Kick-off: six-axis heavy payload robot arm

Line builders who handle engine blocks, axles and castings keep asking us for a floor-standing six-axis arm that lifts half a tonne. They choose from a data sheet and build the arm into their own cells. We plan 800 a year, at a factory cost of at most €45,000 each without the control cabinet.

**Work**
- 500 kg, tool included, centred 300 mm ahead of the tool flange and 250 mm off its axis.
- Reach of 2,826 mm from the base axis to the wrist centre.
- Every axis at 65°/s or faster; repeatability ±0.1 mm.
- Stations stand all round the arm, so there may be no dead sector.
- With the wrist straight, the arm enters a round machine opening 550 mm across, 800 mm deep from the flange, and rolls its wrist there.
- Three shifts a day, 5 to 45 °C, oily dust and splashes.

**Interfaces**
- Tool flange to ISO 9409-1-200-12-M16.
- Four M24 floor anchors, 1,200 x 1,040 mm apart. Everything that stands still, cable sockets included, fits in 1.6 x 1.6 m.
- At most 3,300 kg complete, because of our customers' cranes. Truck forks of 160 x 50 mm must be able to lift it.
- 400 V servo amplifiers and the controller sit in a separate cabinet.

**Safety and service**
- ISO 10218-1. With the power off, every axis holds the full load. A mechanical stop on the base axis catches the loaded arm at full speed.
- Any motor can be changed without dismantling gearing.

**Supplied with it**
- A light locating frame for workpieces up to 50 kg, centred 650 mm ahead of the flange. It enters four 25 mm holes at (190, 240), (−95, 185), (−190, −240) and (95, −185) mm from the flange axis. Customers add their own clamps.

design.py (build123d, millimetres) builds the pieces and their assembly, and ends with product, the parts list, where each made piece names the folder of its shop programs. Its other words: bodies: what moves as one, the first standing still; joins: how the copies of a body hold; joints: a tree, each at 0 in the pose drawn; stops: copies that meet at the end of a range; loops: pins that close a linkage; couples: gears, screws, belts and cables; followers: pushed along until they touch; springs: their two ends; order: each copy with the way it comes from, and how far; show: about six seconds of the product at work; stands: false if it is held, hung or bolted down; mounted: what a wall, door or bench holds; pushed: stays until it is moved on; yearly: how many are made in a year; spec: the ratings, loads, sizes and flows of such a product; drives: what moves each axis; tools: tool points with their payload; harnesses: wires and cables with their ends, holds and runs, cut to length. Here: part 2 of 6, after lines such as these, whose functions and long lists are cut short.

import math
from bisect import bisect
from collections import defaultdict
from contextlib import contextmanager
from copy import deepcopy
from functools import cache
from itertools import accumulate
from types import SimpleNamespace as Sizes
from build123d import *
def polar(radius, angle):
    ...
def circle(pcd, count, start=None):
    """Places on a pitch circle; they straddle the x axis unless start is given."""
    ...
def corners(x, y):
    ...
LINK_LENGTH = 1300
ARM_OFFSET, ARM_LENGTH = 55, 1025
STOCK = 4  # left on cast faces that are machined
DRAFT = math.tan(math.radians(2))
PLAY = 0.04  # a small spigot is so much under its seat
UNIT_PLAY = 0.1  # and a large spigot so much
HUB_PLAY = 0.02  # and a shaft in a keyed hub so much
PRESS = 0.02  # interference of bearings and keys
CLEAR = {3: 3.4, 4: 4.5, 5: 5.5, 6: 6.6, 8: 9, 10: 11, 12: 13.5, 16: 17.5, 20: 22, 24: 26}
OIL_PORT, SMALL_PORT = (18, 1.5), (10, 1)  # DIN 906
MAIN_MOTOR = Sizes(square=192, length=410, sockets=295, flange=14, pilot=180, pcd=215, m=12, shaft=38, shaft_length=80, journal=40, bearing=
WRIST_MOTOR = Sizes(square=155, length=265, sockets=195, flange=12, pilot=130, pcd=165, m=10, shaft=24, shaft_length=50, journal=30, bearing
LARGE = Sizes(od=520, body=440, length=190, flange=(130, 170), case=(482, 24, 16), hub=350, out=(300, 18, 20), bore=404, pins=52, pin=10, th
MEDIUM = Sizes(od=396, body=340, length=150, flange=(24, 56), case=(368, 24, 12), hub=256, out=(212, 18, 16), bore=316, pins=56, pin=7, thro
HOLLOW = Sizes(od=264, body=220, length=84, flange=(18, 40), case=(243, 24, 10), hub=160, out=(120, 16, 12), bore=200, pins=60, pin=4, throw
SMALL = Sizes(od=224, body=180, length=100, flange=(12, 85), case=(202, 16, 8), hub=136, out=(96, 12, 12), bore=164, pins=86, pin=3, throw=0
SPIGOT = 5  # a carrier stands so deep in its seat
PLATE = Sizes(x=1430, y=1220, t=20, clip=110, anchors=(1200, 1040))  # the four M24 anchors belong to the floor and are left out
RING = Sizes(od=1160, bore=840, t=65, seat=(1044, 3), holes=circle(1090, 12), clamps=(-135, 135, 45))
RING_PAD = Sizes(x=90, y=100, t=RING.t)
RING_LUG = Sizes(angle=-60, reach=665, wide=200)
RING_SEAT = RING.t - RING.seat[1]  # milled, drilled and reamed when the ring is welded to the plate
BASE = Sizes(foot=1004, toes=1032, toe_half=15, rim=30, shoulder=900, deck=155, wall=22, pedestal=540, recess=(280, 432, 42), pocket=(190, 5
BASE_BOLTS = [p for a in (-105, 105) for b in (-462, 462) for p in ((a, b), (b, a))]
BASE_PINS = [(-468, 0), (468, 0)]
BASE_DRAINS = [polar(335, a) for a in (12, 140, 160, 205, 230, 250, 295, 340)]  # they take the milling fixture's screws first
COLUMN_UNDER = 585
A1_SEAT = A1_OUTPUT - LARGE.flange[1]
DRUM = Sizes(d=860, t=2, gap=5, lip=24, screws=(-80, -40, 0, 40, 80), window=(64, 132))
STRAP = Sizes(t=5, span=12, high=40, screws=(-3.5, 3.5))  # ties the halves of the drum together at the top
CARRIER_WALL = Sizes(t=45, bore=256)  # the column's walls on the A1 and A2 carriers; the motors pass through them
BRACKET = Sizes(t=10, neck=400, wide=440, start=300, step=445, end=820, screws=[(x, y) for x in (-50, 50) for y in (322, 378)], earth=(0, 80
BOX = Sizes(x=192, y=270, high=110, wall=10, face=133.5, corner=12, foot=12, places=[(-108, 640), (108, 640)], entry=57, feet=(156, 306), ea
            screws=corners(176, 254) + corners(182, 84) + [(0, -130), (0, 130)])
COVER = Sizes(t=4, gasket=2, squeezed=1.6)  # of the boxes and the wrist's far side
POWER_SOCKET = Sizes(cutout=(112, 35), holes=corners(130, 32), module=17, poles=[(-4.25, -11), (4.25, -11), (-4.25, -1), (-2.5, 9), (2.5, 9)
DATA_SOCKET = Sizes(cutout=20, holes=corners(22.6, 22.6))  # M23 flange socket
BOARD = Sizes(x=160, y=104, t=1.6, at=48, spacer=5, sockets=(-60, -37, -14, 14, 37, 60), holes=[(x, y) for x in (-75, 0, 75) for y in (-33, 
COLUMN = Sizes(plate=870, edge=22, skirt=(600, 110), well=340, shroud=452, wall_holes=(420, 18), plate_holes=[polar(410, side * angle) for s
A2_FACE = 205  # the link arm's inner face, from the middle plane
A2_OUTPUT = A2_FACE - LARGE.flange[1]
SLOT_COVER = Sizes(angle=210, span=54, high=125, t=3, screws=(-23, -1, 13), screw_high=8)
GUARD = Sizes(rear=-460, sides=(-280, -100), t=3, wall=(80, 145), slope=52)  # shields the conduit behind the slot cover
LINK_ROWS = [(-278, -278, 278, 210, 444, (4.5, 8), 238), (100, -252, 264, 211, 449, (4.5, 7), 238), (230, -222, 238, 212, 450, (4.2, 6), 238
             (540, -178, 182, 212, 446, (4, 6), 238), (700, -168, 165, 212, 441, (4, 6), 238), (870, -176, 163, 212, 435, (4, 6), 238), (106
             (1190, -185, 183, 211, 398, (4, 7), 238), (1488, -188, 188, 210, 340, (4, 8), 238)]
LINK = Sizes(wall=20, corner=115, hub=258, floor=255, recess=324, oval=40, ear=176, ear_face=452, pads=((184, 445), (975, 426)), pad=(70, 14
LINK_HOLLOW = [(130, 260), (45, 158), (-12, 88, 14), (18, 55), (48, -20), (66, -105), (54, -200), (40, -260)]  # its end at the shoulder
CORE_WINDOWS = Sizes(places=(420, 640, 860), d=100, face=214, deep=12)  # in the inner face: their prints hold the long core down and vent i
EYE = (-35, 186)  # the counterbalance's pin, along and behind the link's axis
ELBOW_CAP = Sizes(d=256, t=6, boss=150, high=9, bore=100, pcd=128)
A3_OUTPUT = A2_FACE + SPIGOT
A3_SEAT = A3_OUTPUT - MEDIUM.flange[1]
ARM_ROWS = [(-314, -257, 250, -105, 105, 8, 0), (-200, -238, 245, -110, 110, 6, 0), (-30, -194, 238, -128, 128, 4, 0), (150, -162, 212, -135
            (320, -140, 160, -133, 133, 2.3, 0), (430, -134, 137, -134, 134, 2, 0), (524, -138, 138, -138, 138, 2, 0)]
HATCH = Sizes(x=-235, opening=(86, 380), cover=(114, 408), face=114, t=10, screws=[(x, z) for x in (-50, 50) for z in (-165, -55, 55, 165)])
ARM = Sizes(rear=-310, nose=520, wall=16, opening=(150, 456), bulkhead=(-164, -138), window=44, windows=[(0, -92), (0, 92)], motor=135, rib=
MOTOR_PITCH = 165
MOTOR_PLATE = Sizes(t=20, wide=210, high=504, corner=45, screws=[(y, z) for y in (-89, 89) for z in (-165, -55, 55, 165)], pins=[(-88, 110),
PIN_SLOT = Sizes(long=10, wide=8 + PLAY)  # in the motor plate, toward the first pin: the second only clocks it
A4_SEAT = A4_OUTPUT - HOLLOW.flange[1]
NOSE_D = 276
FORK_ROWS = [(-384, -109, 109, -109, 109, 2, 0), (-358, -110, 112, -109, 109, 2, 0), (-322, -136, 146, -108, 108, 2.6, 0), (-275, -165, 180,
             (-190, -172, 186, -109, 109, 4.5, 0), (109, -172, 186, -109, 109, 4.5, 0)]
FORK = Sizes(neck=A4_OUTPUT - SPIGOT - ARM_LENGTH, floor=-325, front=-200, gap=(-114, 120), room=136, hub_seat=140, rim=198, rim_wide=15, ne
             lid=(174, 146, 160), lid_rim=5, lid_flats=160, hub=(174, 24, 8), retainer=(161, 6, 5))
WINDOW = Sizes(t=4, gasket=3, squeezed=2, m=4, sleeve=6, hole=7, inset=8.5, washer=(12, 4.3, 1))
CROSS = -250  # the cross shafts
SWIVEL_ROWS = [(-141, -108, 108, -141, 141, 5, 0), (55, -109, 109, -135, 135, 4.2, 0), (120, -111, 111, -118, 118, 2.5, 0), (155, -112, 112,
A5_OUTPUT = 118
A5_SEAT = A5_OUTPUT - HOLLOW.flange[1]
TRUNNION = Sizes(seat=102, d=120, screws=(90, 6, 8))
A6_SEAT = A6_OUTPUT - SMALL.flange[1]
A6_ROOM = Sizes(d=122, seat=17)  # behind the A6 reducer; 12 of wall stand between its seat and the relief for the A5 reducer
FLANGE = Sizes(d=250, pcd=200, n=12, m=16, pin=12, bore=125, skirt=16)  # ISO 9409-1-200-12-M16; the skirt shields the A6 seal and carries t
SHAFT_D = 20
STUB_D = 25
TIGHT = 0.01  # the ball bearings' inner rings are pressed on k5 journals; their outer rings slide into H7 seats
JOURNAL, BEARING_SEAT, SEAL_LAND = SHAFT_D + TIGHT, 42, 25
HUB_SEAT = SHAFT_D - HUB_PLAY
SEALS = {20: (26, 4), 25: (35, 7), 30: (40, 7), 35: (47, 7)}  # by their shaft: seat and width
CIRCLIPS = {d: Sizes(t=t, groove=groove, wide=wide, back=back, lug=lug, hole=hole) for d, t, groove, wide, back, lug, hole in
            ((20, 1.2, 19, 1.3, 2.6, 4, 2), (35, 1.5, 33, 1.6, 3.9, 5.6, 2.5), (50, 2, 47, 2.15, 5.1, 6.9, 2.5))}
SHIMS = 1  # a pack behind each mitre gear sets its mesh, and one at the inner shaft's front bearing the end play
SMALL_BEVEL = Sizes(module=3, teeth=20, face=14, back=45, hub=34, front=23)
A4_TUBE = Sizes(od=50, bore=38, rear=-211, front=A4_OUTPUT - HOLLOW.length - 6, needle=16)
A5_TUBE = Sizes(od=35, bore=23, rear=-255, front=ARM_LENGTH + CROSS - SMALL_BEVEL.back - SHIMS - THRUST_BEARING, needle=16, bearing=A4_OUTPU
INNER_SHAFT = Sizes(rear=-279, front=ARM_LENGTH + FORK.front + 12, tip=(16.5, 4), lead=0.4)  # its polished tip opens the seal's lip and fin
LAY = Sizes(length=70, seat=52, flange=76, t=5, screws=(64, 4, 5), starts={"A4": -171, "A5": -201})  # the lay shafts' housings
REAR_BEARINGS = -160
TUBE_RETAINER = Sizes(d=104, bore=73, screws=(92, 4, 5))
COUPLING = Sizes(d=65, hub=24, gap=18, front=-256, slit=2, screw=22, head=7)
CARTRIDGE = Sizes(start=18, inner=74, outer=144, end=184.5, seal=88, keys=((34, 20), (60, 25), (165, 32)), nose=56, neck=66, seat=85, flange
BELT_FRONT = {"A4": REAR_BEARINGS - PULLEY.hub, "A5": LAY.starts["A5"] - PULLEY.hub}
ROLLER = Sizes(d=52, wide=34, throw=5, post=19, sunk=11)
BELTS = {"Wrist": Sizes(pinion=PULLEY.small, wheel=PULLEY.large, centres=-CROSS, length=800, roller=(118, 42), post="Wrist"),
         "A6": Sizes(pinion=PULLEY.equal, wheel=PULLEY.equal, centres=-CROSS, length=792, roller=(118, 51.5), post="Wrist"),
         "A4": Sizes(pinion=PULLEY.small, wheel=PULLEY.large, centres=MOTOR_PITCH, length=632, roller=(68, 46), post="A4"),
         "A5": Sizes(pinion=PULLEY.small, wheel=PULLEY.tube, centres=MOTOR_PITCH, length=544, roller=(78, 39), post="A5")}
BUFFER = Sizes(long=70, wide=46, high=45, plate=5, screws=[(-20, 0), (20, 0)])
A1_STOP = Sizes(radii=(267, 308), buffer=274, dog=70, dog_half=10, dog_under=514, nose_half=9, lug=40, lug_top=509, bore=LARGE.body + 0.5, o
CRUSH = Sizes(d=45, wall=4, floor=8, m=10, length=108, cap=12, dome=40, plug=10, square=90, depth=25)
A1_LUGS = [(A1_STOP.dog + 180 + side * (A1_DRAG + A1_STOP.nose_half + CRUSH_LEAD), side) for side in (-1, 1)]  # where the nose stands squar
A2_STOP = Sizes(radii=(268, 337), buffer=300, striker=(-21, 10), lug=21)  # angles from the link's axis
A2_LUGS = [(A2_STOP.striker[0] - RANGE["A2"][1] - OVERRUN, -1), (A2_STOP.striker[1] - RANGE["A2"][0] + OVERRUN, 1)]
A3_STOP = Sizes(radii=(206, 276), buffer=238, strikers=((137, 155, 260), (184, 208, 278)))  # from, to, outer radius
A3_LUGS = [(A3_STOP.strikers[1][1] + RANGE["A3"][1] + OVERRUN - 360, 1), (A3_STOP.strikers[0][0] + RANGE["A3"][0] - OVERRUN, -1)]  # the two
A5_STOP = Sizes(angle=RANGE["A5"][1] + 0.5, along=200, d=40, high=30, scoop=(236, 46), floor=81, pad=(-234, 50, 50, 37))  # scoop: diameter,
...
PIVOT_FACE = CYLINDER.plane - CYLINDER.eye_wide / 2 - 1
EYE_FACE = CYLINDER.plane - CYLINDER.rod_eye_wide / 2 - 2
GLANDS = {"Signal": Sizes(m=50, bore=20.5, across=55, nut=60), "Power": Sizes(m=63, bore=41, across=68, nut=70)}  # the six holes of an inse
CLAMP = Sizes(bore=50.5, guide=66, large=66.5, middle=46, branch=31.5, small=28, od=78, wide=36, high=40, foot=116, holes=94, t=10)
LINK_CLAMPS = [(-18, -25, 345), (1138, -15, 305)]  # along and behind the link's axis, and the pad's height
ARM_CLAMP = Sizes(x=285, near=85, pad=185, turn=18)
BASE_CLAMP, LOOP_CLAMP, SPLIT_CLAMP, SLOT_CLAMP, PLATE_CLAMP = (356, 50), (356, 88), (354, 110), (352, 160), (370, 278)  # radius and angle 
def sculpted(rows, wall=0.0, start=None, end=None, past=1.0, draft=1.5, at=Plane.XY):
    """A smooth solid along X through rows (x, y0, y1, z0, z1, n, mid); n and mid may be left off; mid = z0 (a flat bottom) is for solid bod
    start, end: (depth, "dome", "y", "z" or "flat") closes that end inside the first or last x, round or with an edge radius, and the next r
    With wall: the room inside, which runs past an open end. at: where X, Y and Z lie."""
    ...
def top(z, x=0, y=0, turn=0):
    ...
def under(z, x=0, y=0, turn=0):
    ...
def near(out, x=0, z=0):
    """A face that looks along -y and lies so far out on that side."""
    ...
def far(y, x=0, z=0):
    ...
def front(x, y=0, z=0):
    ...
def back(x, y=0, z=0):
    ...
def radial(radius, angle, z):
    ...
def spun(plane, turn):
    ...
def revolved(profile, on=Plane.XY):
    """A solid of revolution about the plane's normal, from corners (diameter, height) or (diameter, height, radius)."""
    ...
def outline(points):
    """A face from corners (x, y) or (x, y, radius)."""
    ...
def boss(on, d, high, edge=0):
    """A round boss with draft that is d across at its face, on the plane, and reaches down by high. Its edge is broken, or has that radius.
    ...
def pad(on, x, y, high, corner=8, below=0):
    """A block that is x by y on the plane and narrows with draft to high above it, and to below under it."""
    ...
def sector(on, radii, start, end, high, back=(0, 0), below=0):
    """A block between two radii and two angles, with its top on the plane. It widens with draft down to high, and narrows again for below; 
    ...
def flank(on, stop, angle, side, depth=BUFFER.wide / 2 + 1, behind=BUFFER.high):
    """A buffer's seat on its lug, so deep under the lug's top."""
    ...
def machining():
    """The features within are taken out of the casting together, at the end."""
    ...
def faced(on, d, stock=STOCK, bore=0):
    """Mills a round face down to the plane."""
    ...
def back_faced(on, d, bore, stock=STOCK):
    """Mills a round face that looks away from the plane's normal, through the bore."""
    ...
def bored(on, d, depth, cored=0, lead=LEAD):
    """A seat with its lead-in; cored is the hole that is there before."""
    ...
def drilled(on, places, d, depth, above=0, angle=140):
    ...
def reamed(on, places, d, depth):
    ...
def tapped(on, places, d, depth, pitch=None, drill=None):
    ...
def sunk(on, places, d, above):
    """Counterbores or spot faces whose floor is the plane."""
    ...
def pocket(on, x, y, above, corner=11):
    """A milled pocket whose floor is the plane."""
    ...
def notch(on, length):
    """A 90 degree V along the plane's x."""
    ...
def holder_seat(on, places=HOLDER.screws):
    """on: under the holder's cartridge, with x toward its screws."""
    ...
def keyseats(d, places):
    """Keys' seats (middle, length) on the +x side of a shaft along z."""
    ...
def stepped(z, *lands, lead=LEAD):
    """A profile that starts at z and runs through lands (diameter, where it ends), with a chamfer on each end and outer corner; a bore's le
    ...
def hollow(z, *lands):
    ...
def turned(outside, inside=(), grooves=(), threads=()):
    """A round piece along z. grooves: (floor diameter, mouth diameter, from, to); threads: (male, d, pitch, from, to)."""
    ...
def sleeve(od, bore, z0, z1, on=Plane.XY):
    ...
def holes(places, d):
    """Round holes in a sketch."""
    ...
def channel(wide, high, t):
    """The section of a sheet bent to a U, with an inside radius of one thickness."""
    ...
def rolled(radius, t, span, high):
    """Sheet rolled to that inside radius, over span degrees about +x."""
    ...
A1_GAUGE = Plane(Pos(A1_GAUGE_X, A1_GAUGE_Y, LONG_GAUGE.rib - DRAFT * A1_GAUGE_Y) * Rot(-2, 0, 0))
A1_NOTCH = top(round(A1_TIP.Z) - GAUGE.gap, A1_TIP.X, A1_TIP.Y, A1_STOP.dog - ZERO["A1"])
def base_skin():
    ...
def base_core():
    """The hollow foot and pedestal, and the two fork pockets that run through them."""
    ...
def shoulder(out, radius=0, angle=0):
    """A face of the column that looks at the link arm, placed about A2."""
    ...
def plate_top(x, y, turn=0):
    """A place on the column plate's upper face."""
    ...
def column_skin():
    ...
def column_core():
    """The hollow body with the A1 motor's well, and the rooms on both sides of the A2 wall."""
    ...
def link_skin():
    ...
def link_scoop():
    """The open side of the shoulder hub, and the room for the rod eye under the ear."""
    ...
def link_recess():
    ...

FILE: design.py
@cache
def link_core():
    with BuildPart() as core:
        for x, low, high, inner, outer, *_ in LINK_ROWS[:-1]:
            with BuildSketch(front(max(x, -20))):
                (y0, y1), (z0, z1) = (-inner - LINK.wall, LINK.wall - outer), (low + LINK.wall + 2, high - LINK.wall - 2)
                add(outline([(y0, z0, 16), (y0, z1, 16), (y1, z1 - 5, LINK.corner), (y1, z0 + 5, LINK.corner)]))
        loft(ruled=True)
        with BuildSketch(near(0)):
            add(outline([*LINK_HOLLOW, (LINK_LENGTH - 185, -260), (LINK_LENGTH - 185, 260)]))
            with Locations((LINK_LENGTH - LINK.oval, 0)):
                Circle(LINK.recess / 2 + LINK.wall, mode=Mode.SUBTRACT)
        extrude(amount=500, mode=Mode.INTERSECT)
        add(boss(near(LINK.hub - 4), LARGE.od + 10, 50), mode=Mode.SUBTRACT)  # the wall on the reducer
        for (x, z, high), shift, low in zip(LINK_CLAMPS, (50, -50), (LINK.hub, 236)):  # under the clamps' pads
            add(pad(near(low, x + shift, z), 100, 84, high - 27 - low, 14))
        add(revolved([(0, A2_FACE - 10), (PIN_CORE - 10, A2_FACE - 10), (PIN_CORE - 10, CYLINDER.plane), (PIN_CORE, CYLINDER.plane), (PIN_CORE, LINK.ear_face + 16), (0, LINK.ear_face + 16)], near(0, *EYE)))
        for (x, z, high), (start, end) in zip(LINK_CLAMPS, ((10, 200), (-160, -10))):  # ways for the conduit
            add(revolved([(0, start), (70, start), (70, end), (0, end)], front(x, -high - CLAMP.high, z)))
        add(sleeve(ELBOW_CAP.bore - 2 * STOCK, 0, A2_FACE - 20, LINK.floor + 20, near(0, LINK_LENGTH)))
        add([sleeve(CORE_WINDOWS.d - 2 * STOCK, 0, A2_FACE - 20, LINK.hub, near(0, x)) for x in CORE_WINDOWS.places])
        add(link_scoop())
        add(link_recess())
    return core.part


def elbow(out, radius=0, angle=0):
    """A face of the forearm that looks at the link arm, placed about A3."""
    x, z = polar(radius, angle)
    return near(out, x, ARM_OFFSET + z)


@cache
def forearm_skin():
    with BuildPart() as skin:
        add(revolved([(0, A3_SEAT + STOCK), (MEDIUM.od + 2, A3_SEAT + STOCK), (MEDIUM.od + 12, 0), (MEDIUM.od + 6, -90, 40), (264, -ARM.motor - STOCK), (0, -ARM.motor - STOCK)], elbow(0)))
        for x, z, high in ARM.lugs:
            add(pad(near(0, x, z - math.copysign(25, z)), 60, 110, high, 24, below=40))
        x, z, long, wide, high = ARM.rib
        add(pad(near(0, x, z), long, wide, high, 5))
        add(sector(elbow(LUG_FACE), A3_STOP.radii, *(angle for angle, _ in A3_LUGS), LUG_FACE, (BUFFER.high, BUFFER.high), below=14))
        add(sector(elbow(A3_SEAT - 2), (192, 220), *(angle for angle, _ in A3_LUGS), A3_SEAT - 2, (BUFFER.high, BUFFER.high)))  # ties the lug to the reducer's seat
        add(pad(near(0, ARM_CLAMP.x, ARM_CLAMP.pad - 70), CLAMP.foot + 24, 140, ARM_CLAMP.near + 38, 8, below=20))
        x, y, z, turn = ARM.clamps[0]
        add(pad(spun(far(0, x, z), turn), CLAMP.wide + 16, CLAMP.foot + 14, y))
        add(pad(far(10, HATCH.x), HATCH.cover[0] + 10, HATCH.cover[1] + 10, HATCH.face + STOCK - 10, 34))
        add(sculpted(ARM_ROWS, draft=3, at=Plane.XZ))
    return skin.part


@cache
def forearm_core():
    rear, fore = ARM.bulkhead
    with BuildPart() as core:
        add(sculpted(ARM_ROWS, ARM.wall, at=Plane.XZ))
        for x0, x1 in ((ARM.rear - 30, ARM.rear + 28), (rear, fore), (ARM.nose - 32, ARM.nose + 30)):  # rear wall, bulkhead and nose wall
            with Locations(((x0 + x1) / 2, 0, 0)):
                Box(x1 - x0, 400, 600, mode=Mode.SUBTRACT)
        with Locations(((rear + fore) / 2, -68, ARM_OFFSET)):  # the A3 reducer passes here
            Box(60, 40, 130)
        add(revolved([(0, -ARM.motor + 30), (260, -ARM.motor + 30), (280, -ARM.motor), (0, -ARM.motor)], elbow(0)), mode=Mode.SUBTRACT)
        add(revolved([(0, A3_SEAT + 20), (MEDIUM.body - 8, A3_SEAT + 20), (MEDIUM.body - 8, A3_SEAT - 32), (MEDIUM.body + 10, A3_SEAT - 42), (MEDIUM.body + 10, 50, 8),
                      (90, 50), (90, -ARM.motor + 8), (160, -ARM.motor + 8), (160, -ARM.motor - 20), (0, -ARM.motor - 20)], elbow(0)))
        add(revolved([(0, rear - 20), (66, rear - 20), (66, ARM.nose - 80), (190, ARM.nose - 60), (190, ARM.nose + 30), (0, ARM.nose + 30)], front(0)))
        with Locations(front(rear)), Locations(*ARM.windows):  # windows in the bulkhead
            Cylinder(ARM.window / 2, 80)
        with BuildSketch(back(ARM.rear + 40)):
            RectangleRounded(*ARM.opening, 40)
        extrude(amount=70)
        with BuildSketch(far(50, HATCH.x)):
            RectangleRounded(*HATCH.opening, 20)
        extrude(amount=90)
    return core.part


def window(side, inset=0):
    """The outline of a prong's rim and cover, in x and z; side -1 is the near one."""
    with BuildSketch() as shape:
        if side < 0:
            r, x = FORK.near - inset, CROSS - FORK.tail + inset
            add(outline([(0, r), (x + 3, r, 44 - inset), (x, 0), (x + 3, -r, 44 - inset), (0, -r)]))
            Circle(r)
        else:
            lean = 90 + math.degrees(math.asin((FORK.far - FORK.tail) / -CROSS))
            (ax, ay), (bx, by) = polar(FORK.far - inset, lean), polar(FORK.tail - inset, lean)
            with BuildLine():
                ThreePointArc((ax, -ay), (FORK.far - inset, 0), (ax, ay))
                Line((ax, ay), (CROSS + bx, by))
                ThreePointArc((CROSS + bx, by), (CROSS - FORK.tail + inset, 0), (CROSS + bx, -by))
                Line((CROSS + bx, -by), (ax, -ay))
            make_face()
    return shape.sketch.face()


def prong(side, out, x=0, z=0):
    return (near if side < 0 else far)(out, x, z)


A5_STRUCK = Rot(0, -A5_STOP.angle, 0)  # the swivel housing on the upper buffer
A5_SIDES = (Rot(0, 0, 0), Rot(180, 0, 0))
A5_BUFFERS = [Plane(side * A5_STRUCK * under(SMALL.od / 2 + A5_STOP.high, A5_STOP.along).location) for side in A5_SIDES]


def fork_scoop():
    """The hollow for the swivel housing's neck; its floor leaves the wall of the gear chamber."""
    d, beyond = A5_STOP.scoop
    with BuildPart() as scoop:
        add(sleeve(d, 0, 150, 320, spun(Plane(A5_STRUCK * front(0, 0, beyond).location), 90)))
        split(bisect_by=top(A5_STOP.floor), keep=Keep.TOP)
        split(bisect_by=front(FORK.front + 12), keep=Keep.BOTTOM)
    return scoop.part


def buffer_pad():
    x, long, wide, high = A5_STOP.pad
    with BuildPart() as wedge:
        add(pad(top(A5_STOP.floor - 2, x), long, wide, high + 2, 5))
        split(bisect_by=A5_BUFFERS[0], keep=Keep.BOTTOM)
    return wedge.part


@cache
def fork_skin():
    with BuildPart() as skin:
        add(sculpted(FORK_ROWS, end=(109, "y")))
        for side in (-1, 1):
            extrude(prong(side, 104) * window(side), FORK.rim + STOCK - 104)
        for way in (top, under):  # the gap between the prongs
            add(pad(way(-130 if way is top else 130, FORK.front + 199, sum(FORK.gap) / 2), 400, FORK.gap[1] - FORK.gap[0] + 260 * DRAFT, 130, 24), mode=Mode.SUBTRACT)
        add([side * fork_scoop() for side in A5_SIDES], mode=Mode.SUBTRACT)
        add([side * buffer_pad() for side in A5_SIDES])
        add(pad(top(0, NOTCHES.a4[0] + 1, NOTCHES.a4[1] + STOCK - 20), 24, 40, 12, 5, below=12))  # for the notch of A4
        add(pad(under(-92, 0, FORK.gap[0] - 12.5), 36, 16, NOTCHES.a5[0] + 14 - 92, 4))  # for the cartridge of A5
    return skin.part


@cache
def fork_core():
    """The gear chamber and the two belt rooms."""
    with BuildPart() as core:
        add(revolved([(0, FORK.neck - 30), (54, FORK.neck - 30), (54, FORK.floor - 6), (68, FORK.floor + 2), (FORK.chamber, FORK.floor + 2), (FORK.chamber, FORK.front + 30), (0, FORK.front + 30)], front(0)))
        add(revolved([(0, -150), (CARTRIDGE.seat - 8, -150), (CARTRIDGE.seat - 8, -116), (CARTRIDGE.seat + 3, -108), (CARTRIDGE.seat + 3, 108), (CARTRIDGE.seat - 8, 116), (CARTRIDGE.seat - 8, 150), (0, 150)], far(0, CROSS)))
        add(revolved([(0, -150), (FORK.bore - 8, -150), (FORK.bore - 8, 150), (0, 150)], far(0)))
        for side in (-1, 1):
            extrude(prong(side, (FORK.room if side < 0 else FORK.hub_seat) + 3) * window(side, FORK.rim_wide), 90)
    return core.part


@cache
def swivel_skin():
    with BuildPart() as skin:
        add(sculpted(SWIVEL_ROWS, start=(141, "y")))
        add(pad(top(0, 61), 400, 300, 160, below=160), mode=Mode.INTERSECT)  # draft on the round end
        add(pad(top(0, A6_SEAT - 14, A6_HOLDER.origin.Y + STOCK - 22), 26, 44, 24, 4, below=24))  # for the gauge holder
    return skin.part


@cache
def swivel_core():
    inner, floor = A5_OUTPUT - HOLLOW.length - 4, A6_SEAT - A6_ROOM.seat + STOCK
    with BuildPart() as core:
        add(revolved([(0, 130), (HOLLOW.od + 24, 130), (HOLLOW.od + 24, A5_SEAT + STOCK), (HOLLOW.body - 8, A5_SEAT + STOCK), (HOLLOW.body - 8, inner), (190, inner), (190, -78, 30), (CARTRIDGE.neck - 8, -78), (CARTRIDGE.neck - 8, -130), (0, -130)], far(0)))
        add(revolved([(0, 60), (CARTRIDGE.seat - 8, 60), (CARTRIDGE.seat - 8, FORK.room + 3), (A6_ROOM.d, FORK.room + 3, 3), (A6_ROOM.d, floor),
                      (SMALL.body - 8, floor, 3), (SMALL.body - 8, 210), (0, 210)], front(0)))
    return core.part


# ================================================================ floor plate, base and boxes
def make_floor_plate():
    with BuildPart() as plate:
        with BuildSketch():
            Rectangle(PLATE.x, PLATE.y)
            chamfer(vertices(), PLATE.clip)
            holes(corners(*PLATE.anchors), CLEAR[24])
        extrude(amount=PLATE.t)
    return plate.part


def make_mounting_ring():
    with BuildPart() as ring:
        with BuildSketch():
            Circle(RING.od / 2)
            Rectangle(RING_LUG.reach, RING_LUG.wide, rotation=RING_LUG.angle, align=(Align.MIN, Align.CENTER))
            Circle(RING.bore / 2, mode=Mode.SUBTRACT)
        extrude(amount=RING.t)
        drilled(top(RING.t), RING.holes, CLEAR[16], RING.t + 1)
        faced(top(RING_SEAT), *RING.seat, bore=RING.bore)
        tapped(top(RING_SEAT), BASE_BOLTS, 24, 45)
        reamed(top(RING_SEAT), BASE_PINS, 20, 25)
    return ring.part


def make_ring_pad():
    with BuildPart() as block:
        with BuildSketch():
            RectangleRounded(RING_PAD.x, RING_PAD.y, 6)
        extrude(amount=RING_PAD.t)
    return block.part


CLAMP_HOLES = [(-CLAMP.holes / 2, 0), (CLAMP.holes / 2, 0)]
BASE_CLAMP_ON = top(BASE.deck - 2, *polar(*BASE_CLAMP), BASE_CLAMP[1])
BRACKET_SEAT = BASE.deck - 2
DRUM_HIGH = COLUMN_UNDER - DRUM.gap - BASE.deck
DRUM_SPAN = 179.5
A1_DRAIN = radial(BASE.pedestal / 2 + 1.2, 270, A1_SEAT - 27)
A1_BUFFERS = [flank(top(A1_STOP.lug_top), A1_STOP, *lug, CRUSH.depth, CRUSH.square) for lug in A1_LUGS]


def oil_port(on, depth):
    tapped(on, [(0, 0)], OIL_PORT[0], 15, OIL_PORT[1], depth)


def make_base():
    pcd, count, m = LARGE.case
    with BuildPart() as base, machining():
        add(base_skin())
        add(base_core(), mode=Mode.SUBTRACT)
        faced(under(0), BASE.toes + 6, bore=BASE.pedestal - 2 * BASE.wall)
        reamed(under(0), BASE_PINS, 20, 30)
        drilled(top(BASE.recess[2]), BASE_BOLTS, CLEAR[24], BASE.recess[2] + STOCK + 1)
        drilled(top(BASE.deck), BASE_DRAINS, 20, BASE.wall + 1)
        sunk(top(BASE.recess[2] - 2), BASE_BOLTS, 48, 3)
        faced(top(A1_SEAT), LARGE.od + 3, bore=LARGE.body - 10)
        bored(top(A1_SEAT), LARGE.body, 22, cored=LARGE.body - 12)
        tapped(top(A1_SEAT), circle(pcd, count), m, 30)
        oil_port(A1_DRAIN, 60)
        for seat in A1_BUFFERS:
            tapped(seat, [(0, 0)], CRUSH.m, 20)
        faced(A1_NOTCH, 64)
        notch(A1_NOTCH, 46)
        pocket(top(BRACKET_SEAT, 0, 380), BRACKET.neck + 44, 170, DRUM.lip + 3)
        tapped(top(BRACKET_SEAT), BRACKET.screws, 10, 24)
        pocket(BASE_CLAMP_ON, CLAMP.foot + 6, CLAMP.wide + 6, DRUM.lip + 3)
        tapped(BASE_CLAMP_ON, CLAMP_HOLES, 8, 14)
        for middle in (90, 270):
            for angle in DRUM.screws if middle == 270 else DRUM.screws[:2] + DRUM.screws[3:]:
                tapped(radial(DRUM.d / 2 - DRUM.t, middle + angle, BASE.deck + DRUM.lip / 2), [(0, 0)], 6, 18)
    return base.part


def trailing_outline():
    with BuildSketch() as ring:
        add(outline([(0, 0), *((*polar(A1_STOP.radii[1], side * A1_STOP.nose_half), 3) for side in (-1, 1))]))
        Circle(A1_STOP.od / 2)
        holes([(0, 0)], A1_STOP.bore - 6)
    return ring.sketch.face()


def make_trailing_stop():
    """Lies greased on the A1 reducer's flange, and turns round its case."""
    with BuildPart() as stop:
        extrude(trailing_outline(), A1_STOP.t)
        bored(under(0), A1_STOP.bore, A1_STOP.t + 0.5, cored=A1_STOP.bore - 6)
    return stop.part


def make_crush_tube():
    bore = CRUSH.d - 2 * CRUSH.wall
    with BuildPart() as tube:
        turned(stepped(0, (CRUSH.d, CRUSH.length)), [(CLEAR[CRUSH.m], 0), (CLEAR[CRUSH.m], CRUSH.floor), (bore, CRUSH.floor), *hollow(CRUSH.floor, (bore, CRUSH.length))[2:]])
    return tube.part


def strap_screw(side):
    return radial(DRUM.d / 2, side * (90 - STRAP.screws[1]), DRUM_HIGH - STRAP.high / 2)


def drum_half(angles, notch=None):
    with BuildPart() as half:
        rolled(DRUM.d / 2 - DRUM.t, DRUM.t, DRUM_SPAN, DRUM_HIGH)
        with Locations(*[radial(DRUM.d / 2, angle, DRUM.lip / 2) for angle in angles]):
            Cylinder(CLEAR[6] / 2, 10, mode=Mode.SUBTRACT)
        with Locations(strap_screw(-1), strap_screw(1)):
            Cylinder(CLEAR[5] / 2, 10, mode=Mode.SUBTRACT)
        if notch:
            with BuildPart(mode=Mode.SUBTRACT):
                rolled(DRUM.d / 2 - 10, 20, *notch)
    return half.part


def make_front_drum_half():
    return drum_half(DRUM.screws)


def make_rear_drum_half():
    return drum_half(DRUM.screws[:2] + DRUM.screws[3:], DRUM.window)  # the harness comes in here


def make_drum_strap():
    radius = DRUM.d / 2 - DRUM.t
    with BuildPart() as strap:
        rolled(radius - STRAP.t, STRAP.t, STRAP.span, STRAP.high)
        for angle in STRAP.screws:
            tapped(radial(radius, angle, STRAP.high / 2), [(0, 0)], 5, STRAP.t + 2)
    return strap.part


def make_box_bracket():
    a, b = BRACKET.neck / 2, BRACKET.wide / 2
    with BuildPart() as bracket:
        with BuildSketch():
            add(outline([(-a + 70, BRACKET.start, 10), (a - 70, BRACKET.start, 10), (b, BRACKET.step, 10), (b, BRACKET.end, 15), (-b, BRACKET.end, 15), (-b, BRACKET.step, 10)]))
            holes(BRACKET.screws, CLEAR[10])
        extrude(amount=BRACKET.t)
        tapped(top(BRACKET.t), [(x + u, y + v) for x, y in BOX.places for u, v in corners(*BOX.feet)], 6, BRACKET.t + 2)
        tapped(top(BRACKET.t), [BRACKET.earth], 8, BRACKET.t + 3)
    return bracket.part


BOX_BACK, BOX_ENTRY, BOX_EARTH = far(BOX.face, 0, BOX.entry), near(BOX.face, 0, BOX.entry), top(BOX.earth[2], *BOX.earth[:2])


@cache
def box_casting():
    """Both boxes are made from it. Its sizes hold at the rim."""
    spread, wall = 2 * DRAFT * BOX.high, BOX.wall
    with BuildPart() as box:
        add(pad(top(0), BOX.x + spread, BOX.y + spread, BOX.high + STOCK, BOX.corner))
        add([pad(top(0, side * BOX.feet[0] / 2), 28, BOX.feet[1] + 28, BOX.foot) for side in (-1, 1)])
        room = pad(under(BOX.high + STOCK), BOX.x - 2 * wall, BOX.y - 2 * wall - STOCK, BOX.high + STOCK - wall, BOX.corner + 4)
        add(room.fillet(3, room.faces().sort_by(Axis.Z)[0].edges()), mode=Mode.SUBTRACT)
        add(boss(BOX_EARTH.offset(2), 22, BOX.earth[2] - wall + 3))
    return box.part


def box_body(gland):
    """No hole of it leads from the inside out, but those of the gland and the socket."""
    add(box_casting())
    faced(under(0), 40, 7)  # takes off the sprue
    pocket(top(BOX.high), BOX.x + 6, BOX.y + 6, STOCK + 1)
    tapped(top(BOX.high), BOX.screws, 4, 9)
    drilled(top(BOX.foot), corners(*BOX.feet), CLEAR[6], BOX.foot + 1)
    faced(BOX_ENTRY, gland.across + 13, STOCK + 1)
    bored(BOX_ENTRY, gland.m + 0.5, BOX.wall + STOCK + 2, lead=0)
    back_faced(BOX_ENTRY.offset(-BOX.wall), gland.nut + 14, gland.m + 0.5)


def make_power_box():
    with BuildPart() as box:
        box_body(GLANDS["Power"])
        pocket(BOX_BACK, 150, 54, STOCK + 1)
        pocket(BOX_BACK.offset(-BOX.wall - STOCK), *POWER_SOCKET.cutout, BOX.wall + STOCK, 4.5)
        tapped(BOX_BACK, POWER_SOCKET.holes, 4, 7)
        sunk(BOX_EARTH, [(0, 0)], 24, 3)
        tapped(BOX_EARTH, [(0, 0)], 6, 12.5)
    return box.part


def make_board_box():
    with BuildPart() as box:
        box_body(GLANDS["Signal"])
        faced(BOX_BACK, 48, STOCK + 1)
        drilled(BOX_BACK, [(0, 0)], DATA_SOCKET.cutout, BOX.wall + STOCK)
        tapped(BOX_BACK, DATA_SOCKET.holes, 3, 6.5)
        tapped(top(BOX.wall, 0, BOARD.at), BOARD.holes, 3, 6.5)
    return box.part


def box_cover(t, opening=False):
    with BuildPart() as cover:
        with BuildSketch():
            RectangleRounded(BOX.x, BOX.y, BOX.corner)
            holes(BOX.screws, CLEAR[4])
            if opening:
                RectangleRounded(BOX.x - 2 * BOX.wall, BOX.y - 2 * BOX.wall, BOX.corner + 4, mode=Mode.SUBTRACT)
        extrude(amount=t)
    return cover.part


def make_box_gasket():
    return box_cover(COVER.gasket, opening=True)


def make_box_lid():
    return box_cover(COVER.t)


def make_resolver_board():
    with BuildPart() as board:
        with BuildSketch():
            Rectangle(BOARD.x, BOARD.y)
            holes(BOARD.holes, 3.2)
            holes([(x + u, 4.6 - BOARD.y / 2) for x in BOARD.sockets for u in (-2.35, 2.35)], 3)  # the pegs of the Micro-Fit sockets
        extrude(amount=BOARD.t)
    return board.part


# ================================================================ column and link arm
LOOP_CLAMP_ON, SPLIT_CLAMP_ON, SLOT_CLAMP_ON = (under(COLUMN_UNDER, *polar(*place), place[1]) for place in (LOOP_CLAMP, SPLIT_CLAMP, SLOT_CLAMP))
PLATE_CLAMP_ON = plate_top(*polar(*PLATE_CLAMP), PLATE_CLAMP[1] - 8)
BRANCH_CLAMP_ON = far(COLUMN.clamp[1], COLUMN.clamp[0], COLUMN.clamp[2])
A2_BUFFERS = [flank(shoulder(LUG_FACE), A2_STOP, *lug) for lug in A2_LUGS]
HOLDER_FACE = STRIKER_FACE - GAUGE.gap - GAUGE.reach
A2_HOLDER = spun(shoulder(HOLDER_FACE, NOTCHES.a2, -ZERO["A2"]), 180 - ZERO["A2"])


def make_column():
    pcd, count, m = LARGE.out
    wall, bore = CARRIER_WALL.t, CARRIER_WALL.bore
    with BuildPart() as column, machining():
        add(column_skin())
        add(column_core(), mode=Mode.SUBTRACT)
        for seat in (under(COLUMN_UNDER), shoulder(A2_OUTPUT + SPIGOT)):
            faced(seat, LARGE.hub + 44, bore=bore - 2 * STOCK)
            bored(seat, LARGE.hub, SPIGOT, cored=bore - 2 * STOCK)
            drilled(seat.offset(-SPIGOT), circle(pcd, count), CLEAR[m], wall + 3)
            bored(seat.offset(-SPIGOT), bore, wall + 3, cored=bore - 2 * STOCK)
            back_faced(seat.offset(-SPIGOT - wall), pcd + 34, bore)
        drilled(shoulder(A2_OUTPUT + SPIGOT), circle(*COLUMN.wall_holes), CLEAR[6], wall + 12)  # for the milling fixture's screws
        drilled(under(COLUMN_UNDER), COLUMN.plate_holes, CLEAR[6], 36)  # for the milling fixture's screws
        faced(near(PIVOT_FACE, *PIVOT), 122, bore=PIN_CORE)
        bored(near(PIVOT_FACE, *PIVOT), CYLINDER.pin, 80, cored=PIN_CORE)
        for seat in A2_BUFFERS:
            tapped(seat, BUFFER.screws, 8, 18)
        holder_seat(A2_HOLDER)
        for on in (LOOP_CLAMP_ON, SPLIT_CLAMP_ON, SLOT_CLAMP_ON, PLATE_CLAMP_ON, BRANCH_CLAMP_ON):
            tapped(on, CLAMP_HOLES, 8, 14)
        for angle in SLOT_COVER.screws:
            tapped(radial(COLUMN.plate / 2, SLOT_COVER.angle + angle, COLUMN_UNDER + 2 + SLOT_COVER.screw_high), [(0, 0)], 6, 12)
        tapped(A1_GAUGE, [(0, 0)], LONG_GAUGE.m, 18, drill=LONG_GAUGE.reach)
    return column.part


def make_slot_cover():
    with BuildPart() as cover:
        rolled(COLUMN.plate / 2, SLOT_COVER.t, SLOT_COVER.span, SLOT_COVER.high)
        with Locations(*[radial(COLUMN.plate / 2, angle, SLOT_COVER.screw_high) for angle in SLOT_COVER.screws]):
            Cylinder(CLEAR[6] / 2, 10, mode=Mode.SUBTRACT)
    return cover.part


GUARD_WIDE = GUARD.sides[1] - GUARD.sides[0]


def guard_cheeks():
    """Corners of the near and the far cheek, forward from the rear wall and up. Both end on the slot cover."""
    (low, high), radius = GUARD.wall, COLUMN.plate / 2 + SLOT_COVER.t
    long, short = (-GUARD.rear - math.sqrt(radius ** 2 - y ** 2) for y in (GUARD.sides[0] + GUARD.t, GUARD.sides[1]))
    return [(12, low), (GUARD.slope, 0), (long, 0), (long, SLOT_COVER.high), (GUARD.slope, high)], [(short, high), (short, low)]


def make_conduit_guard():
    (low, high), (long, short) = GUARD.wall, guard_cheeks()
    side = Plane((0, 0, 0), (0, 0, 1), (-1, 0, 0))
    with BuildPart() as guard:
        extrude(side * outline([(0, low), *long, (0, high)]), GUARD_WIDE, dir=(-1, 0, 0))
        extrude(side * outline([(0, high), *short, (0, low)]), GUARD_WIDE, dir=(1, 0, 0))
        extrude(Plane.XZ * channel(GUARD_WIDE, GUARD_WIDE, GUARD.t), high, dir=(0, 1, 0), mode=Mode.INTERSECT)
    return guard.part


LINK_CLAMPS_ON = [spun(near(high, x, z), 90) for x, z, high in LINK_CLAMPS]
CORE_SEATS = [far(-CORE_WINDOWS.face, x) for x in CORE_WINDOWS.places]
A2_OIL = [near(LINK.hub, -150, z) for z in (-110, 60)]
EYE_CAP_SCREWS = circle(80, 6)
A2_NOTCH = far(-STRIKER_FACE, NOTCHES.a2)
A2_STRIKER = far(-STRIKER_FACE, *polar(A2_STOP.buffer, sum(A2_STOP.striker) / 2))
A3_NOTCH = Plane(far(-STRIKER_FACE, LINK_LENGTH).location * Rot(0, 0, -NOTCHES.a3[1]) * Pos(NOTCHES.a3[0], 0))


def make_link_arm():
    (case_pcd, case_count, case_m), (pcd, count, m) = LARGE.case, MEDIUM.out
    hub, head, floor = far(-A2_FACE), far(-A2_FACE, LINK_LENGTH), near(LINK.floor, LINK_LENGTH)
    with BuildPart() as link, machining():
        add(link_skin())
        add(link_core(), mode=Mode.SUBTRACT)
        faced(hub, LARGE.od + 9, bore=LARGE.body - 10)
        bored(hub, LARGE.body, 22, cored=LARGE.body - 16)
        tapped(hub, circle(case_pcd, case_count), case_m, 30)
        faced(head, MEDIUM.hub + 46, bore=170)
        bored(head, MEDIUM.hub, SPIGOT, cored=170)
        drilled(head.offset(-SPIGOT), circle(pcd, count), CLEAR[m], LINK.floor - A3_OUTPUT + STOCK + 1)
        faced(floor, 270, bore=ELBOW_CAP.bore - 2 * STOCK)
        bored(floor, ELBOW_CAP.bore, LINK.floor - A2_FACE + STOCK + 1, cored=ELBOW_CAP.bore - 2 * STOCK)
        sunk(floor.offset(-17), circle(pcd, count), 26, 18)
        tapped(floor, circle(ELBOW_CAP.pcd, 4), 6, 12)
        faced(near(LINK.ear_face, *EYE), LINK.ear, bore=PIN_CORE)
        bored(near(LINK.ear_face, *EYE), CYLINDER.pin, 112, cored=PIN_CORE)
        bored(far(-A2_FACE - 22, *EYE), CYLINDER.pin - 10, EYE_FACE - A2_FACE - 20, cored=PIN_CORE - 10, lead=0)
        tapped(near(LINK.ear_face, *EYE), EYE_CAP_SCREWS, 8, 15)
        for x, level in LINK.pads:  # faces for the brackets of a tool's hoses
            pocket(near(level, x, LINK.pad_off), *LINK.pad, 12)
            tapped(near(level, x, LINK.pad_off), LINK.pad_holes, 8, 26)
        drilled(far(-A2_FACE - 6, LINK.pads[1][0], LINK.pad_off), LINK.pad_holes, CLEAR[6], 24)  # for the milling fixture's screws
        for on in LINK_CLAMPS_ON:
            tapped(on, CLAMP_HOLES, 8, 14)
        for on in CORE_SEATS:
            faced(on, CORE_WINDOWS.d + 10, bore=CORE_WINDOWS.d - 2 * STOCK)
            bored(on, CORE_WINDOWS.d, CORE_WINDOWS.deep, cored=CORE_WINDOWS.d - 2 * STOCK)
        for on in A2_OIL:
            oil_port(on, 34)
        for striker, mark in ((A2_STRIKER, A2_NOTCH), (A3_NOTCH, A3_NOTCH)):
            faced(striker, 200)
            notch(mark, 16)
    return link.part

def make_elbow_cap():
    """Covers the screws of the A3 carrier."""
    with BuildPart() as cap:
        turned(stepped(-5, (ELBOW_CAP.bore - 0.2, 0), (ELBOW_CAP.d, ELBOW_CAP.t), (ELBOW_CAP.boss, ELBOW_CAP.high), lead=1.5))
        drilled(top(ELBOW_CAP.high), circle(ELBOW_CAP.pcd, 4), CLEAR[6], ELBOW_CAP.high + 1)
    return cap.part


# ================================================================ forearm
ARM_CLAMP_ON = Plane(Pos(ARM_CLAMP.x, -ARM_CLAMP.near, ARM_CLAMP.pad - DRAFT * ARM_CLAMP.near) * Rot(2, 0, ARM_CLAMP.turn))
FAR_CLAMPS_ON = [spun(far(y, x, z), turn + 90) for x, y, z, turn in ARM.clamps]
HATCH_ON = far(HATCH.face, HATCH.x)
A3_BUFFERS = [flank(elbow(LUG_FACE), A3_STOP, *lug) for lug in A3_LUGS]
A3_HOLDER = spun(elbow(HOLDER_FACE, NOTCHES.a3[0], NOTCHES.a3[1] + ZERO["A3"]), 180)
MOTOR_ROW = {"A4": MOTOR_PITCH, "A5": -MOTOR_PITCH, "A6": 0}
ROLLER_SEATS = [back(ARM.bulkhead[0] + 2, BELTS[axis].roller[1], side * (MOTOR_PITCH - BELTS[axis].roller[0] - ROLLER.throw)) for axis, side in (("A4", 1), ("A5", -1))]


def make_forearm():
    rear, motor = back(ARM.rear), far(ARM.motor, 0, ARM_OFFSET)
    with BuildPart() as arm, machining():
        add(forearm_skin())
        add(forearm_core(), mode=Mode.SUBTRACT)
        faced(elbow(A3_SEAT), MEDIUM.od + 8, bore=MEDIUM.body - 10)
        bored(elbow(A3_SEAT), MEDIUM.body, 38, cored=MEDIUM.body - 8)
        tapped(elbow(A3_SEAT), circle(*MEDIUM.case[:2]), MEDIUM.case[2], 22)
        for seat in A3_BUFFERS:
            tapped(seat, BUFFER.screws, 8, 18)
        holder_seat(A3_HOLDER)
        faced(motor, 280, bore=160)
        bored(motor, MAIN_MOTOR.pilot, 5, cored=160)
        tapped(motor, circle(MAIN_MOTOR.pcd, 4), MAIN_MOTOR.m, 24)
        pocket(rear, 240, 540, STOCK + 1)
        tapped(rear, MOTOR_PLATE.screws, 10, 18)
        reamed(rear, MOTOR_PLATE.pins, 8, 12)
        faced(back(REAR_BEARINGS), TUBE_RETAINER.d + 2, bore=66)
        bored(back(REAR_BEARINGS), 80, 16, cored=66)
        tapped(back(REAR_BEARINGS), circle(*TUBE_RETAINER.screws[:2]), 5, 11)
        for seat in (back(REAR_BEARINGS, 0, z) for z in (-MOTOR_PITCH, MOTOR_PITCH)):
            faced(seat, LAY.flange + 2)
            bored(seat, LAY.seat, ARM.bulkhead[1] - REAR_BEARINGS + 1)
            tapped(seat, circle(*LAY.screws[:2]), 5, 13)
        pocket(HATCH_ON, HATCH.cover[0] + 10, HATCH.cover[1] + 10, STOCK + 1)
        tapped(HATCH_ON, HATCH.screws, 6, 12)
        for seat in ROLLER_SEATS:
            sunk(seat, [(0, 0)], 20, 3)
            tapped(seat, [(0, 0)], 10, 28)
        faced(front(ARM.nose), NOSE_D + 6, bore=188)
        bored(front(ARM.nose), HOLLOW.body, 6, cored=190)
        tapped(front(ARM.nose), circle(*HOLLOW.case[:2]), HOLLOW.case[2], 22)
        for on in (ARM_CLAMP_ON, FAR_CLAMPS_ON[0]):
            tapped(on, CLAMP_HOLES, 8, 14)
    return arm.part


def make_belt_cover():
    with BuildPart() as cover:
        with BuildSketch():
            RectangleRounded(*HATCH.cover, 33)
        extrude(amount=HATCH.t)
        drilled(top(HATCH.t), HATCH.screws, CLEAR[6], HATCH.t + 1)
        tapped(Plane(HATCH_ON.location.inverse() * FAR_CLAMPS_ON[1].location), CLAMP_HOLES, 8, HATCH.t + 3)
    return cover.part


def make_motor_plate():
    t, (centring, clocking) = MOTOR_PLATE.t, MOTOR_PLATE.pins
    line = Vector(clocking) - Vector(centring)
    with BuildPart() as plate:
        with BuildSketch():
            RectangleRounded(MOTOR_PLATE.wide, MOTOR_PLATE.high, MOTOR_PLATE.corner)
        extrude(amount=t)
        drilled(top(t), MOTOR_PLATE.screws, CLEAR[10], t + 1)
        reamed(top(t), [centring], 8, t + 1)
        pocket(top(-0.5, *clocking, math.degrees(math.atan2(line.Y, line.X))), PIN_SLOT.long, PIN_SLOT.wide, t + 1, PIN_SLOT.wide / 2)
        for y in MOTOR_ROW.values():
            bored(top(t, 0, y), WRIST_MOTOR.pilot, t + 0.5, cored=WRIST_MOTOR.pilot - 4)
            tapped(top(t, 0, y), circle(WRIST_MOTOR.pcd, 4), WRIST_MOTOR.m, t + 3)
    return plate.part


NOSE_LENGTH = A4_SEAT - ARM.nose
HOLDER_RISE = GAUGE.gap + GAUGE.reach - HOLDER.t  # of its seat over the notch, where the cartridge stands on top
A4_HOLDER = spun(radial(NOTCHES.a4[1] + HOLDER_RISE, ZERO["A4"], ARM_LENGTH + NOTCHES.a4[0] - ARM.nose), 180)


def make_a4_housing():
    with BuildPart() as housing:
        turned(stepped(-5, (HOLLOW.body - UNIT_PLAY, 0), (NOSE_D, NOSE_LENGTH)), hollow(-5, (204, NOSE_LENGTH - 50), (HOLLOW.body, NOSE_LENGTH)))
        drilled(top(NOSE_LENGTH), circle(*HOLLOW.case[:2]), CLEAR[10], NOSE_LENGTH + 1)
        holder_seat(A4_HOLDER)
    return housing.part


A4_KEYS = ((REAR_BEARINGS - 19, 28), (A4_TUBE.front - 19, 32))
A5_KEYS = ((BELT_FRONT["A5"] - 12.5, 25), (A5_TUBE.bearing + 30, 25))
COUPLING_KEY = (COUPLING.front - 9.5, 18)
INNER_KEYS = (COUPLING_KEY, (ARM_LENGTH + CROSS - CARTRIDGE.keys[0][0], 20))
LAY_KEYS = {"A4": (COUPLING_KEY, (BELT_FRONT["A4"] - 20, 32)), "A5": (COUPLING_KEY, (BELT_FRONT["A5"] - 9, 32))}
INNER_SEAL = A5_TUBE.front - SEALS[SHAFT_D][1]
FRONT_NEEDLE = INNER_SEAL - A5_TUBE.needle
TUBE_SEAL = A5_TUBE.bearing - 10
# Circlips: the face that bears, and on which side of it the clip lies. Each tube's ball bearing is pressed against one and shut in by the other.
# The inner shaft's two stand between its gear and its front bearing, where it carries no torque.
A4_CLIPS = ((REAR_BEARINGS + 16, 1), (REAR_BEARINGS, -1))
A5_CLIPS = ((A5_TUBE.bearing, -1), (A5_TUBE.bearing + 14, 1))
INNER_CLIPS = ((ARM_LENGTH + CROSS - SMALL_BEVEL.front, 1), (INNER_SHAFT.front - 12 - SHIMS, -1))
# The shafts have their full size only where a bearing or a seal sits or runs, and are relieved between.
A4_LANDS = [(A4_TUBE.od - HUB_PLAY, REAR_BEARINGS - 1), (A4_TUBE.od + TIGHT, REAR_BEARINGS + 16), (A4_TUBE.od - HUB_PLAY, A4_TUBE.front)]
A5_LANDS = [(A5_TUBE.od - HUB_PLAY, A4_TUBE.rear - 2), (A5_TUBE.od, A4_TUBE.rear + A4_TUBE.needle + 4), (A5_TUBE.od - HUB_PLAY, TUBE_SEAL - 6), (A5_TUBE.od, A5_TUBE.bearing - 1),
            (A5_TUBE.od + TIGHT, A5_TUBE.bearing + 14), (A5_TUBE.od - HUB_PLAY, A5_TUBE.front)]
INNER_LANDS = [(HUB_SEAT, A5_TUBE.rear - 2), (SHAFT_D, A5_TUBE.rear + A5_TUBE.needle + 2), (SHAFT_D - 0.1, FRONT_NEEDLE - 4), (SHAFT_D, A5_TUBE.front),
               (HUB_SEAT, INNER_SHAFT.front - 14), (JOURNAL, INNER_SHAFT.front)]
LAY_LANDS = {axis: [(HUB_SEAT, x - 1), (JOURNAL, x + 12), (25, x + LAY.length - 12), (JOURNAL, x + LAY.length)] for axis, x in LAY.starts.items()}
NEEDLE_SEATS = {"A4": 42 - 2 * PRESS, "A5": 26 - 2 * PRESS}


def clip_grooves(d, clips):
    return [(CIRCLIPS[d].groove, d + 1, *sorted((face, face + side * CIRCLIPS[d].wide))) for face, side in clips]


def make_a4_tube():
    with BuildPart() as tube:
        turned(stepped(A4_TUBE.rear, *A4_LANDS), hollow(A4_TUBE.rear, (NEEDLE_SEATS["A4"], A4_TUBE.rear + A4_TUBE.needle), (A4_TUBE.bore, A4_TUBE.front)), clip_grooves(A4_TUBE.od, A4_CLIPS))
        keyseats(A4_TUBE.od, A4_KEYS)
    return tube.part


def make_a5_tube():
    seat = NEEDLE_SEATS["A5"]
    with BuildPart() as tube:
        turned(stepped(A5_TUBE.rear, *A5_LANDS), hollow(A5_TUBE.rear, (seat, A5_TUBE.rear + A5_TUBE.needle), (A5_TUBE.bore, FRONT_NEEDLE), (seat, A5_TUBE.front)), clip_grooves(A5_TUBE.od, A5_CLIPS))
        keyseats(A5_TUBE.od, A5_KEYS)
    return tube.part


def make_inner_shaft():
    rear, (tip, cone) = INNER_SHAFT.rear, INNER_SHAFT.tip
    with BuildPart() as shaft:
        turned([(tip, rear), (HUB_SEAT, rear + cone), *stepped(rear, *INNER_LANDS, lead=INNER_SHAFT.lead)[2:]], grooves=clip_grooves(SHAFT_D, INNER_CLIPS))
        keyseats(SHAFT_D, INNER_KEYS)
    return shaft.part


def lay_shaft(axis):
    with BuildPart() as shaft:
        turned(stepped(INNER_SHAFT.rear, *LAY_LANDS[axis], lead=0.5))
        keyseats(SHAFT_D, LAY_KEYS[axis])
        tapped(top(LAY.starts[axis] + LAY.length), [(0, 0)], 8, 16)
    return shaft.part


def make_a4_lay_shaft():
    return lay_shaft("A4")


def make_a5_lay_shaft():
    return lay_shaft("A5")


def bearing_pair(start, end):
    """A bore with a 6004 at each end; between them it suits the shaft's seal."""
    return hollow(start, (BEARING_SEAT, start + 12), (SEALS[SEAL_LAND][0], end - 12), (BEARING_SEAT, end))


def lay_housing(axis):
    start, end = LAY.starts[axis], LAY.starts[axis] + LAY.length
    with BuildPart() as housing:
        turned(stepped(start, (LAY.seat, REAR_BEARINGS - LAY.t), (LAY.flange, REAR_BEARINGS), (LAY.seat - PLAY, end)), bearing_pair(start, end))
        drilled(under(REAR_BEARINGS - LAY.t), circle(*LAY.screws[:2]), CLEAR[5], LAY.t + 1)
    return housing.part


def make_a4_lay_housing():
    return lay_housing("A4")


def make_a5_lay_housing():
    return lay_housing("A5")


# ================================================================ wrist
@cache
def cover_screws(side):
    rim = window(side, WINDOW.inset if side < 0 else FORK.rim_wide / 2).outer_wire()
    nose = rim.param_at_point((rim.bounding_box().max.X, 0, 0))
    return [(round(p.X, 1), round(p.Y, 1)) for p in (rim @ ((nose + k / 12) % 1) for k in range(12))]


def roller_seat(side):
    along, across = BELTS["Wrist" if side > 0 else "A6"].roller
    return prong(side, FORK.room, CROSS + along + ROLLER.throw, -across)


FORK_OIL = under(-108.5, -300)
A5_GAUGE = near(NOTCHES.a5[1] + 5 + GAUGE.reach, *polar(NOTCHES.a5[0], -ZERO["A5"]))
SWIVEL_OIL = back(-139)
A5_NOTCH = near(NOTCHES.a5[1], NOTCHES.a5[0])
A6_HOLDER = spun(far(FLANGE.d / 2 + HOLDER_RISE, NOTCHES.a6), 180)


def make_fork():
    (pcd, count, m), (lid, lid_bore, lid_pcd) = HOLLOW.out, FORK.lid
    neck = back(FORK.neck)
    with BuildPart() as fork, machining():
        add(fork_skin())
        add(fork_core(), mode=Mode.SUBTRACT)
        oil_port(FORK_OIL, 44)
        faced(neck, 224, bore=54)
        bored(neck, HOLLOW.hub, SPIGOT, cored=54)
        drilled(neck.offset(-SPIGOT), circle(pcd, count), CLEAR[m], FORK.floor - FORK.neck - 2)
        bored(neck.offset(-SPIGOT), FORK.seat, FORK.floor - FORK.neck - SPIGOT, cored=54)
        sunk(front(FORK.floor), circle(pcd, count), 20, 3)
        faced(front(FORK.front), lid + 2, 8, FORK.chamber - 2)
        bored(front(FORK.front), lid_bore, 7, cored=FORK.chamber)
        tapped(front(FORK.front), circle(lid_pcd, 4), 5, 13)
        for side in (-1, 1):
            pocket(prong(side, FORK.rim, -100), 460, 260, STOCK + 1)
            tapped(prong(side, FORK.rim), cover_screws(side), WINDOW.m if side < 0 else 6, 13)
            cross = prong(side, FORK.room, CROSS)
            faced(cross, CARTRIDGE.flange + 2, 7, CARTRIDGE.seat)
            bored(cross, CARTRIDGE.seat, 28, cored=CARTRIDGE.seat - 8)
            tapped(cross, circle(*CARTRIDGE.screws[:2]), 6, 14)
            sunk(roller_seat(side), [(0, 0)], 24, 8)
            tapped(roller_seat(side), [(0, 0)], 10, 24)
        faced(near(FORK.room), 174, bore=FORK.bore)
        bored(near(FORK.room), FORK.bore, 16, cored=FORK.bore - 8)
        tapped(near(FORK.room), circle(*FORK.retainer[:2]), 5, 11)
        faced(far(FORK.hub_seat), 198, bore=FORK.bore)
        bored(far(FORK.hub_seat), FORK.bore, 21, cored=FORK.bore - 8)
        tapped(far(FORK.hub_seat), circle(*FORK.hub[:2]), 8, 23)
        for on in A5_BUFFERS:
            tapped(on, [(0, 0)], 8, 14)
        sunk(A5_GAUGE, [(0, 0)], 22, 5)
        tapped(A5_GAUGE, [(0, 0)], GAUGE.m, 14)
        faced(far(*NOTCHES.a4[::-1]), 40)
        notch(far(*NOTCHES.a4[::-1]), 30)
    return fork.part


def make_swivel_housing():
    seat, neck, trunnion = far(A5_SEAT), front(A6_SEAT), near(TRUNNION.seat)
    with BuildPart() as swivel, machining():
        add(swivel_skin())
        add(swivel_core(), mode=Mode.SUBTRACT)
        faced(seat, HOLLOW.od + 20, bore=HOLLOW.body - 10)
        bored(seat, HOLLOW.body, HOLLOW.length - HOLLOW.flange[1] + 2, cored=HOLLOW.body - 8)
        tapped(seat, circle(*HOLLOW.case[:2]), HOLLOW.case[2], 22)
        faced(trunnion, 150, 8, CARTRIDGE.neck - 8)
        tapped(trunnion, circle(*TRUNNION.screws[:2]), 8, 27)
        bored(trunnion, CARTRIDGE.neck, 25, cored=CARTRIDGE.neck - 8)
        faced(neck, SMALL.od + 6, bore=SMALL.body - 10)
        bored(neck, SMALL.body, A6_ROOM.seat, cored=A6_ROOM.d)
        tapped(neck, circle(*SMALL.case[:2]), SMALL.case[2], 19)
        faced(front(FORK.room), CARTRIDGE.flange + 2, bore=CARTRIDGE.seat - 10)
        bored(front(FORK.room), CARTRIDGE.seat, 21, cored=CARTRIDGE.seat - 8)
        tapped(front(FORK.room), circle(*CARTRIDGE.screws[:2]), 6, 14)
        oil_port(SWIVEL_OIL, 52)
        sunk(A5_NOTCH, [(0, 0)], 26, 4)
        notch(A5_NOTCH, 12)
        holder_seat(A6_HOLDER, HOLDER.flange_screws)
    return swivel.part


CARTRIDGE_BORE = bearing_pair(CARTRIDGE.inner, CARTRIDGE.outer)


def make_cross_housing():
    with BuildPart() as housing:
        turned(stepped(CARTRIDGE.inner, (CARTRIDGE.nose, FORK.room - 20), (CARTRIDGE.seat - PLAY, FORK.room), (CARTRIDGE.flange, CARTRIDGE.outer)), CARTRIDGE_BORE)
        drilled(top(CARTRIDGE.outer), circle(*CARTRIDGE.screws[:2]), CLEAR[6], 9)
    return housing.part


def make_trunnion():
    with BuildPart() as trunnion:
        turned(stepped(CARTRIDGE.inner, (CARTRIDGE.neck - PLAY, TRUNNION.seat), (TRUNNION.d + PRESS, CARTRIDGE.outer)), CARTRIDGE_BORE)
        drilled(top(CARTRIDGE.outer), circle(*TRUNNION.screws[:2]), CLEAR[8], CARTRIDGE.outer - TRUNNION.seat + 1)
        sunk(top(CARTRIDGE.outer - 9), circle(*TRUNNION.screws[:2]), 15, 10)
    return trunnion.part


def pulley_end(d):
    """The seal's land, the outer bearing's journal and the pulley's seat."""
    return [(d + 5, CARTRIDGE.outer - 12), (d + TIGHT, CARTRIDGE.outer - 1), (d - HUB_PLAY, CARTRIDGE.end)]


def make_bevel_shaft():
    with BuildPart() as shaft:
        turned(stepped(CARTRIDGE.start, (HUB_SEAT, CARTRIDGE.inner - 1), (JOURNAL, CARTRIDGE.inner + 12), *pulley_end(SHAFT_D), lead=0.5))
        keyseats(SHAFT_D, CARTRIDGE.keys)
        tapped(top(CARTRIDGE.end), [(0, 0)], 8, 16)
    return shaft.part


STUB_START = 72
STUB_KEYS = ((STUB_START + 20, 36), (CARTRIDGE.end - 20, 36))  # 40 MPa on their flanks at the rated torque of A5, 88 in an emergency stop


def make_a5_stub_shaft():
    """One screw through it draws pulley, bearing, shaft and input gear together."""
    with BuildPart() as shaft:
        turned(stepped(STUB_START, (STUB_D - HUB_PLAY, A5_OUTPUT - 6), *pulley_end(STUB_D), lead=0.5), [(CLEAR[10], STUB_START), (CLEAR[10], CARTRIDGE.end)])
        keyseats(STUB_D, STUB_KEYS)
    return shaft.part


def make_bevel_spacer():
    length = CARTRIDGE.inner - SHIMS - SMALL_BEVEL.back
    with BuildPart() as spacer:
        turned(stepped(0, (27, length), lead=0.5), hollow(0, (SHAFT_D + 0.2, length)))
    return spacer.part
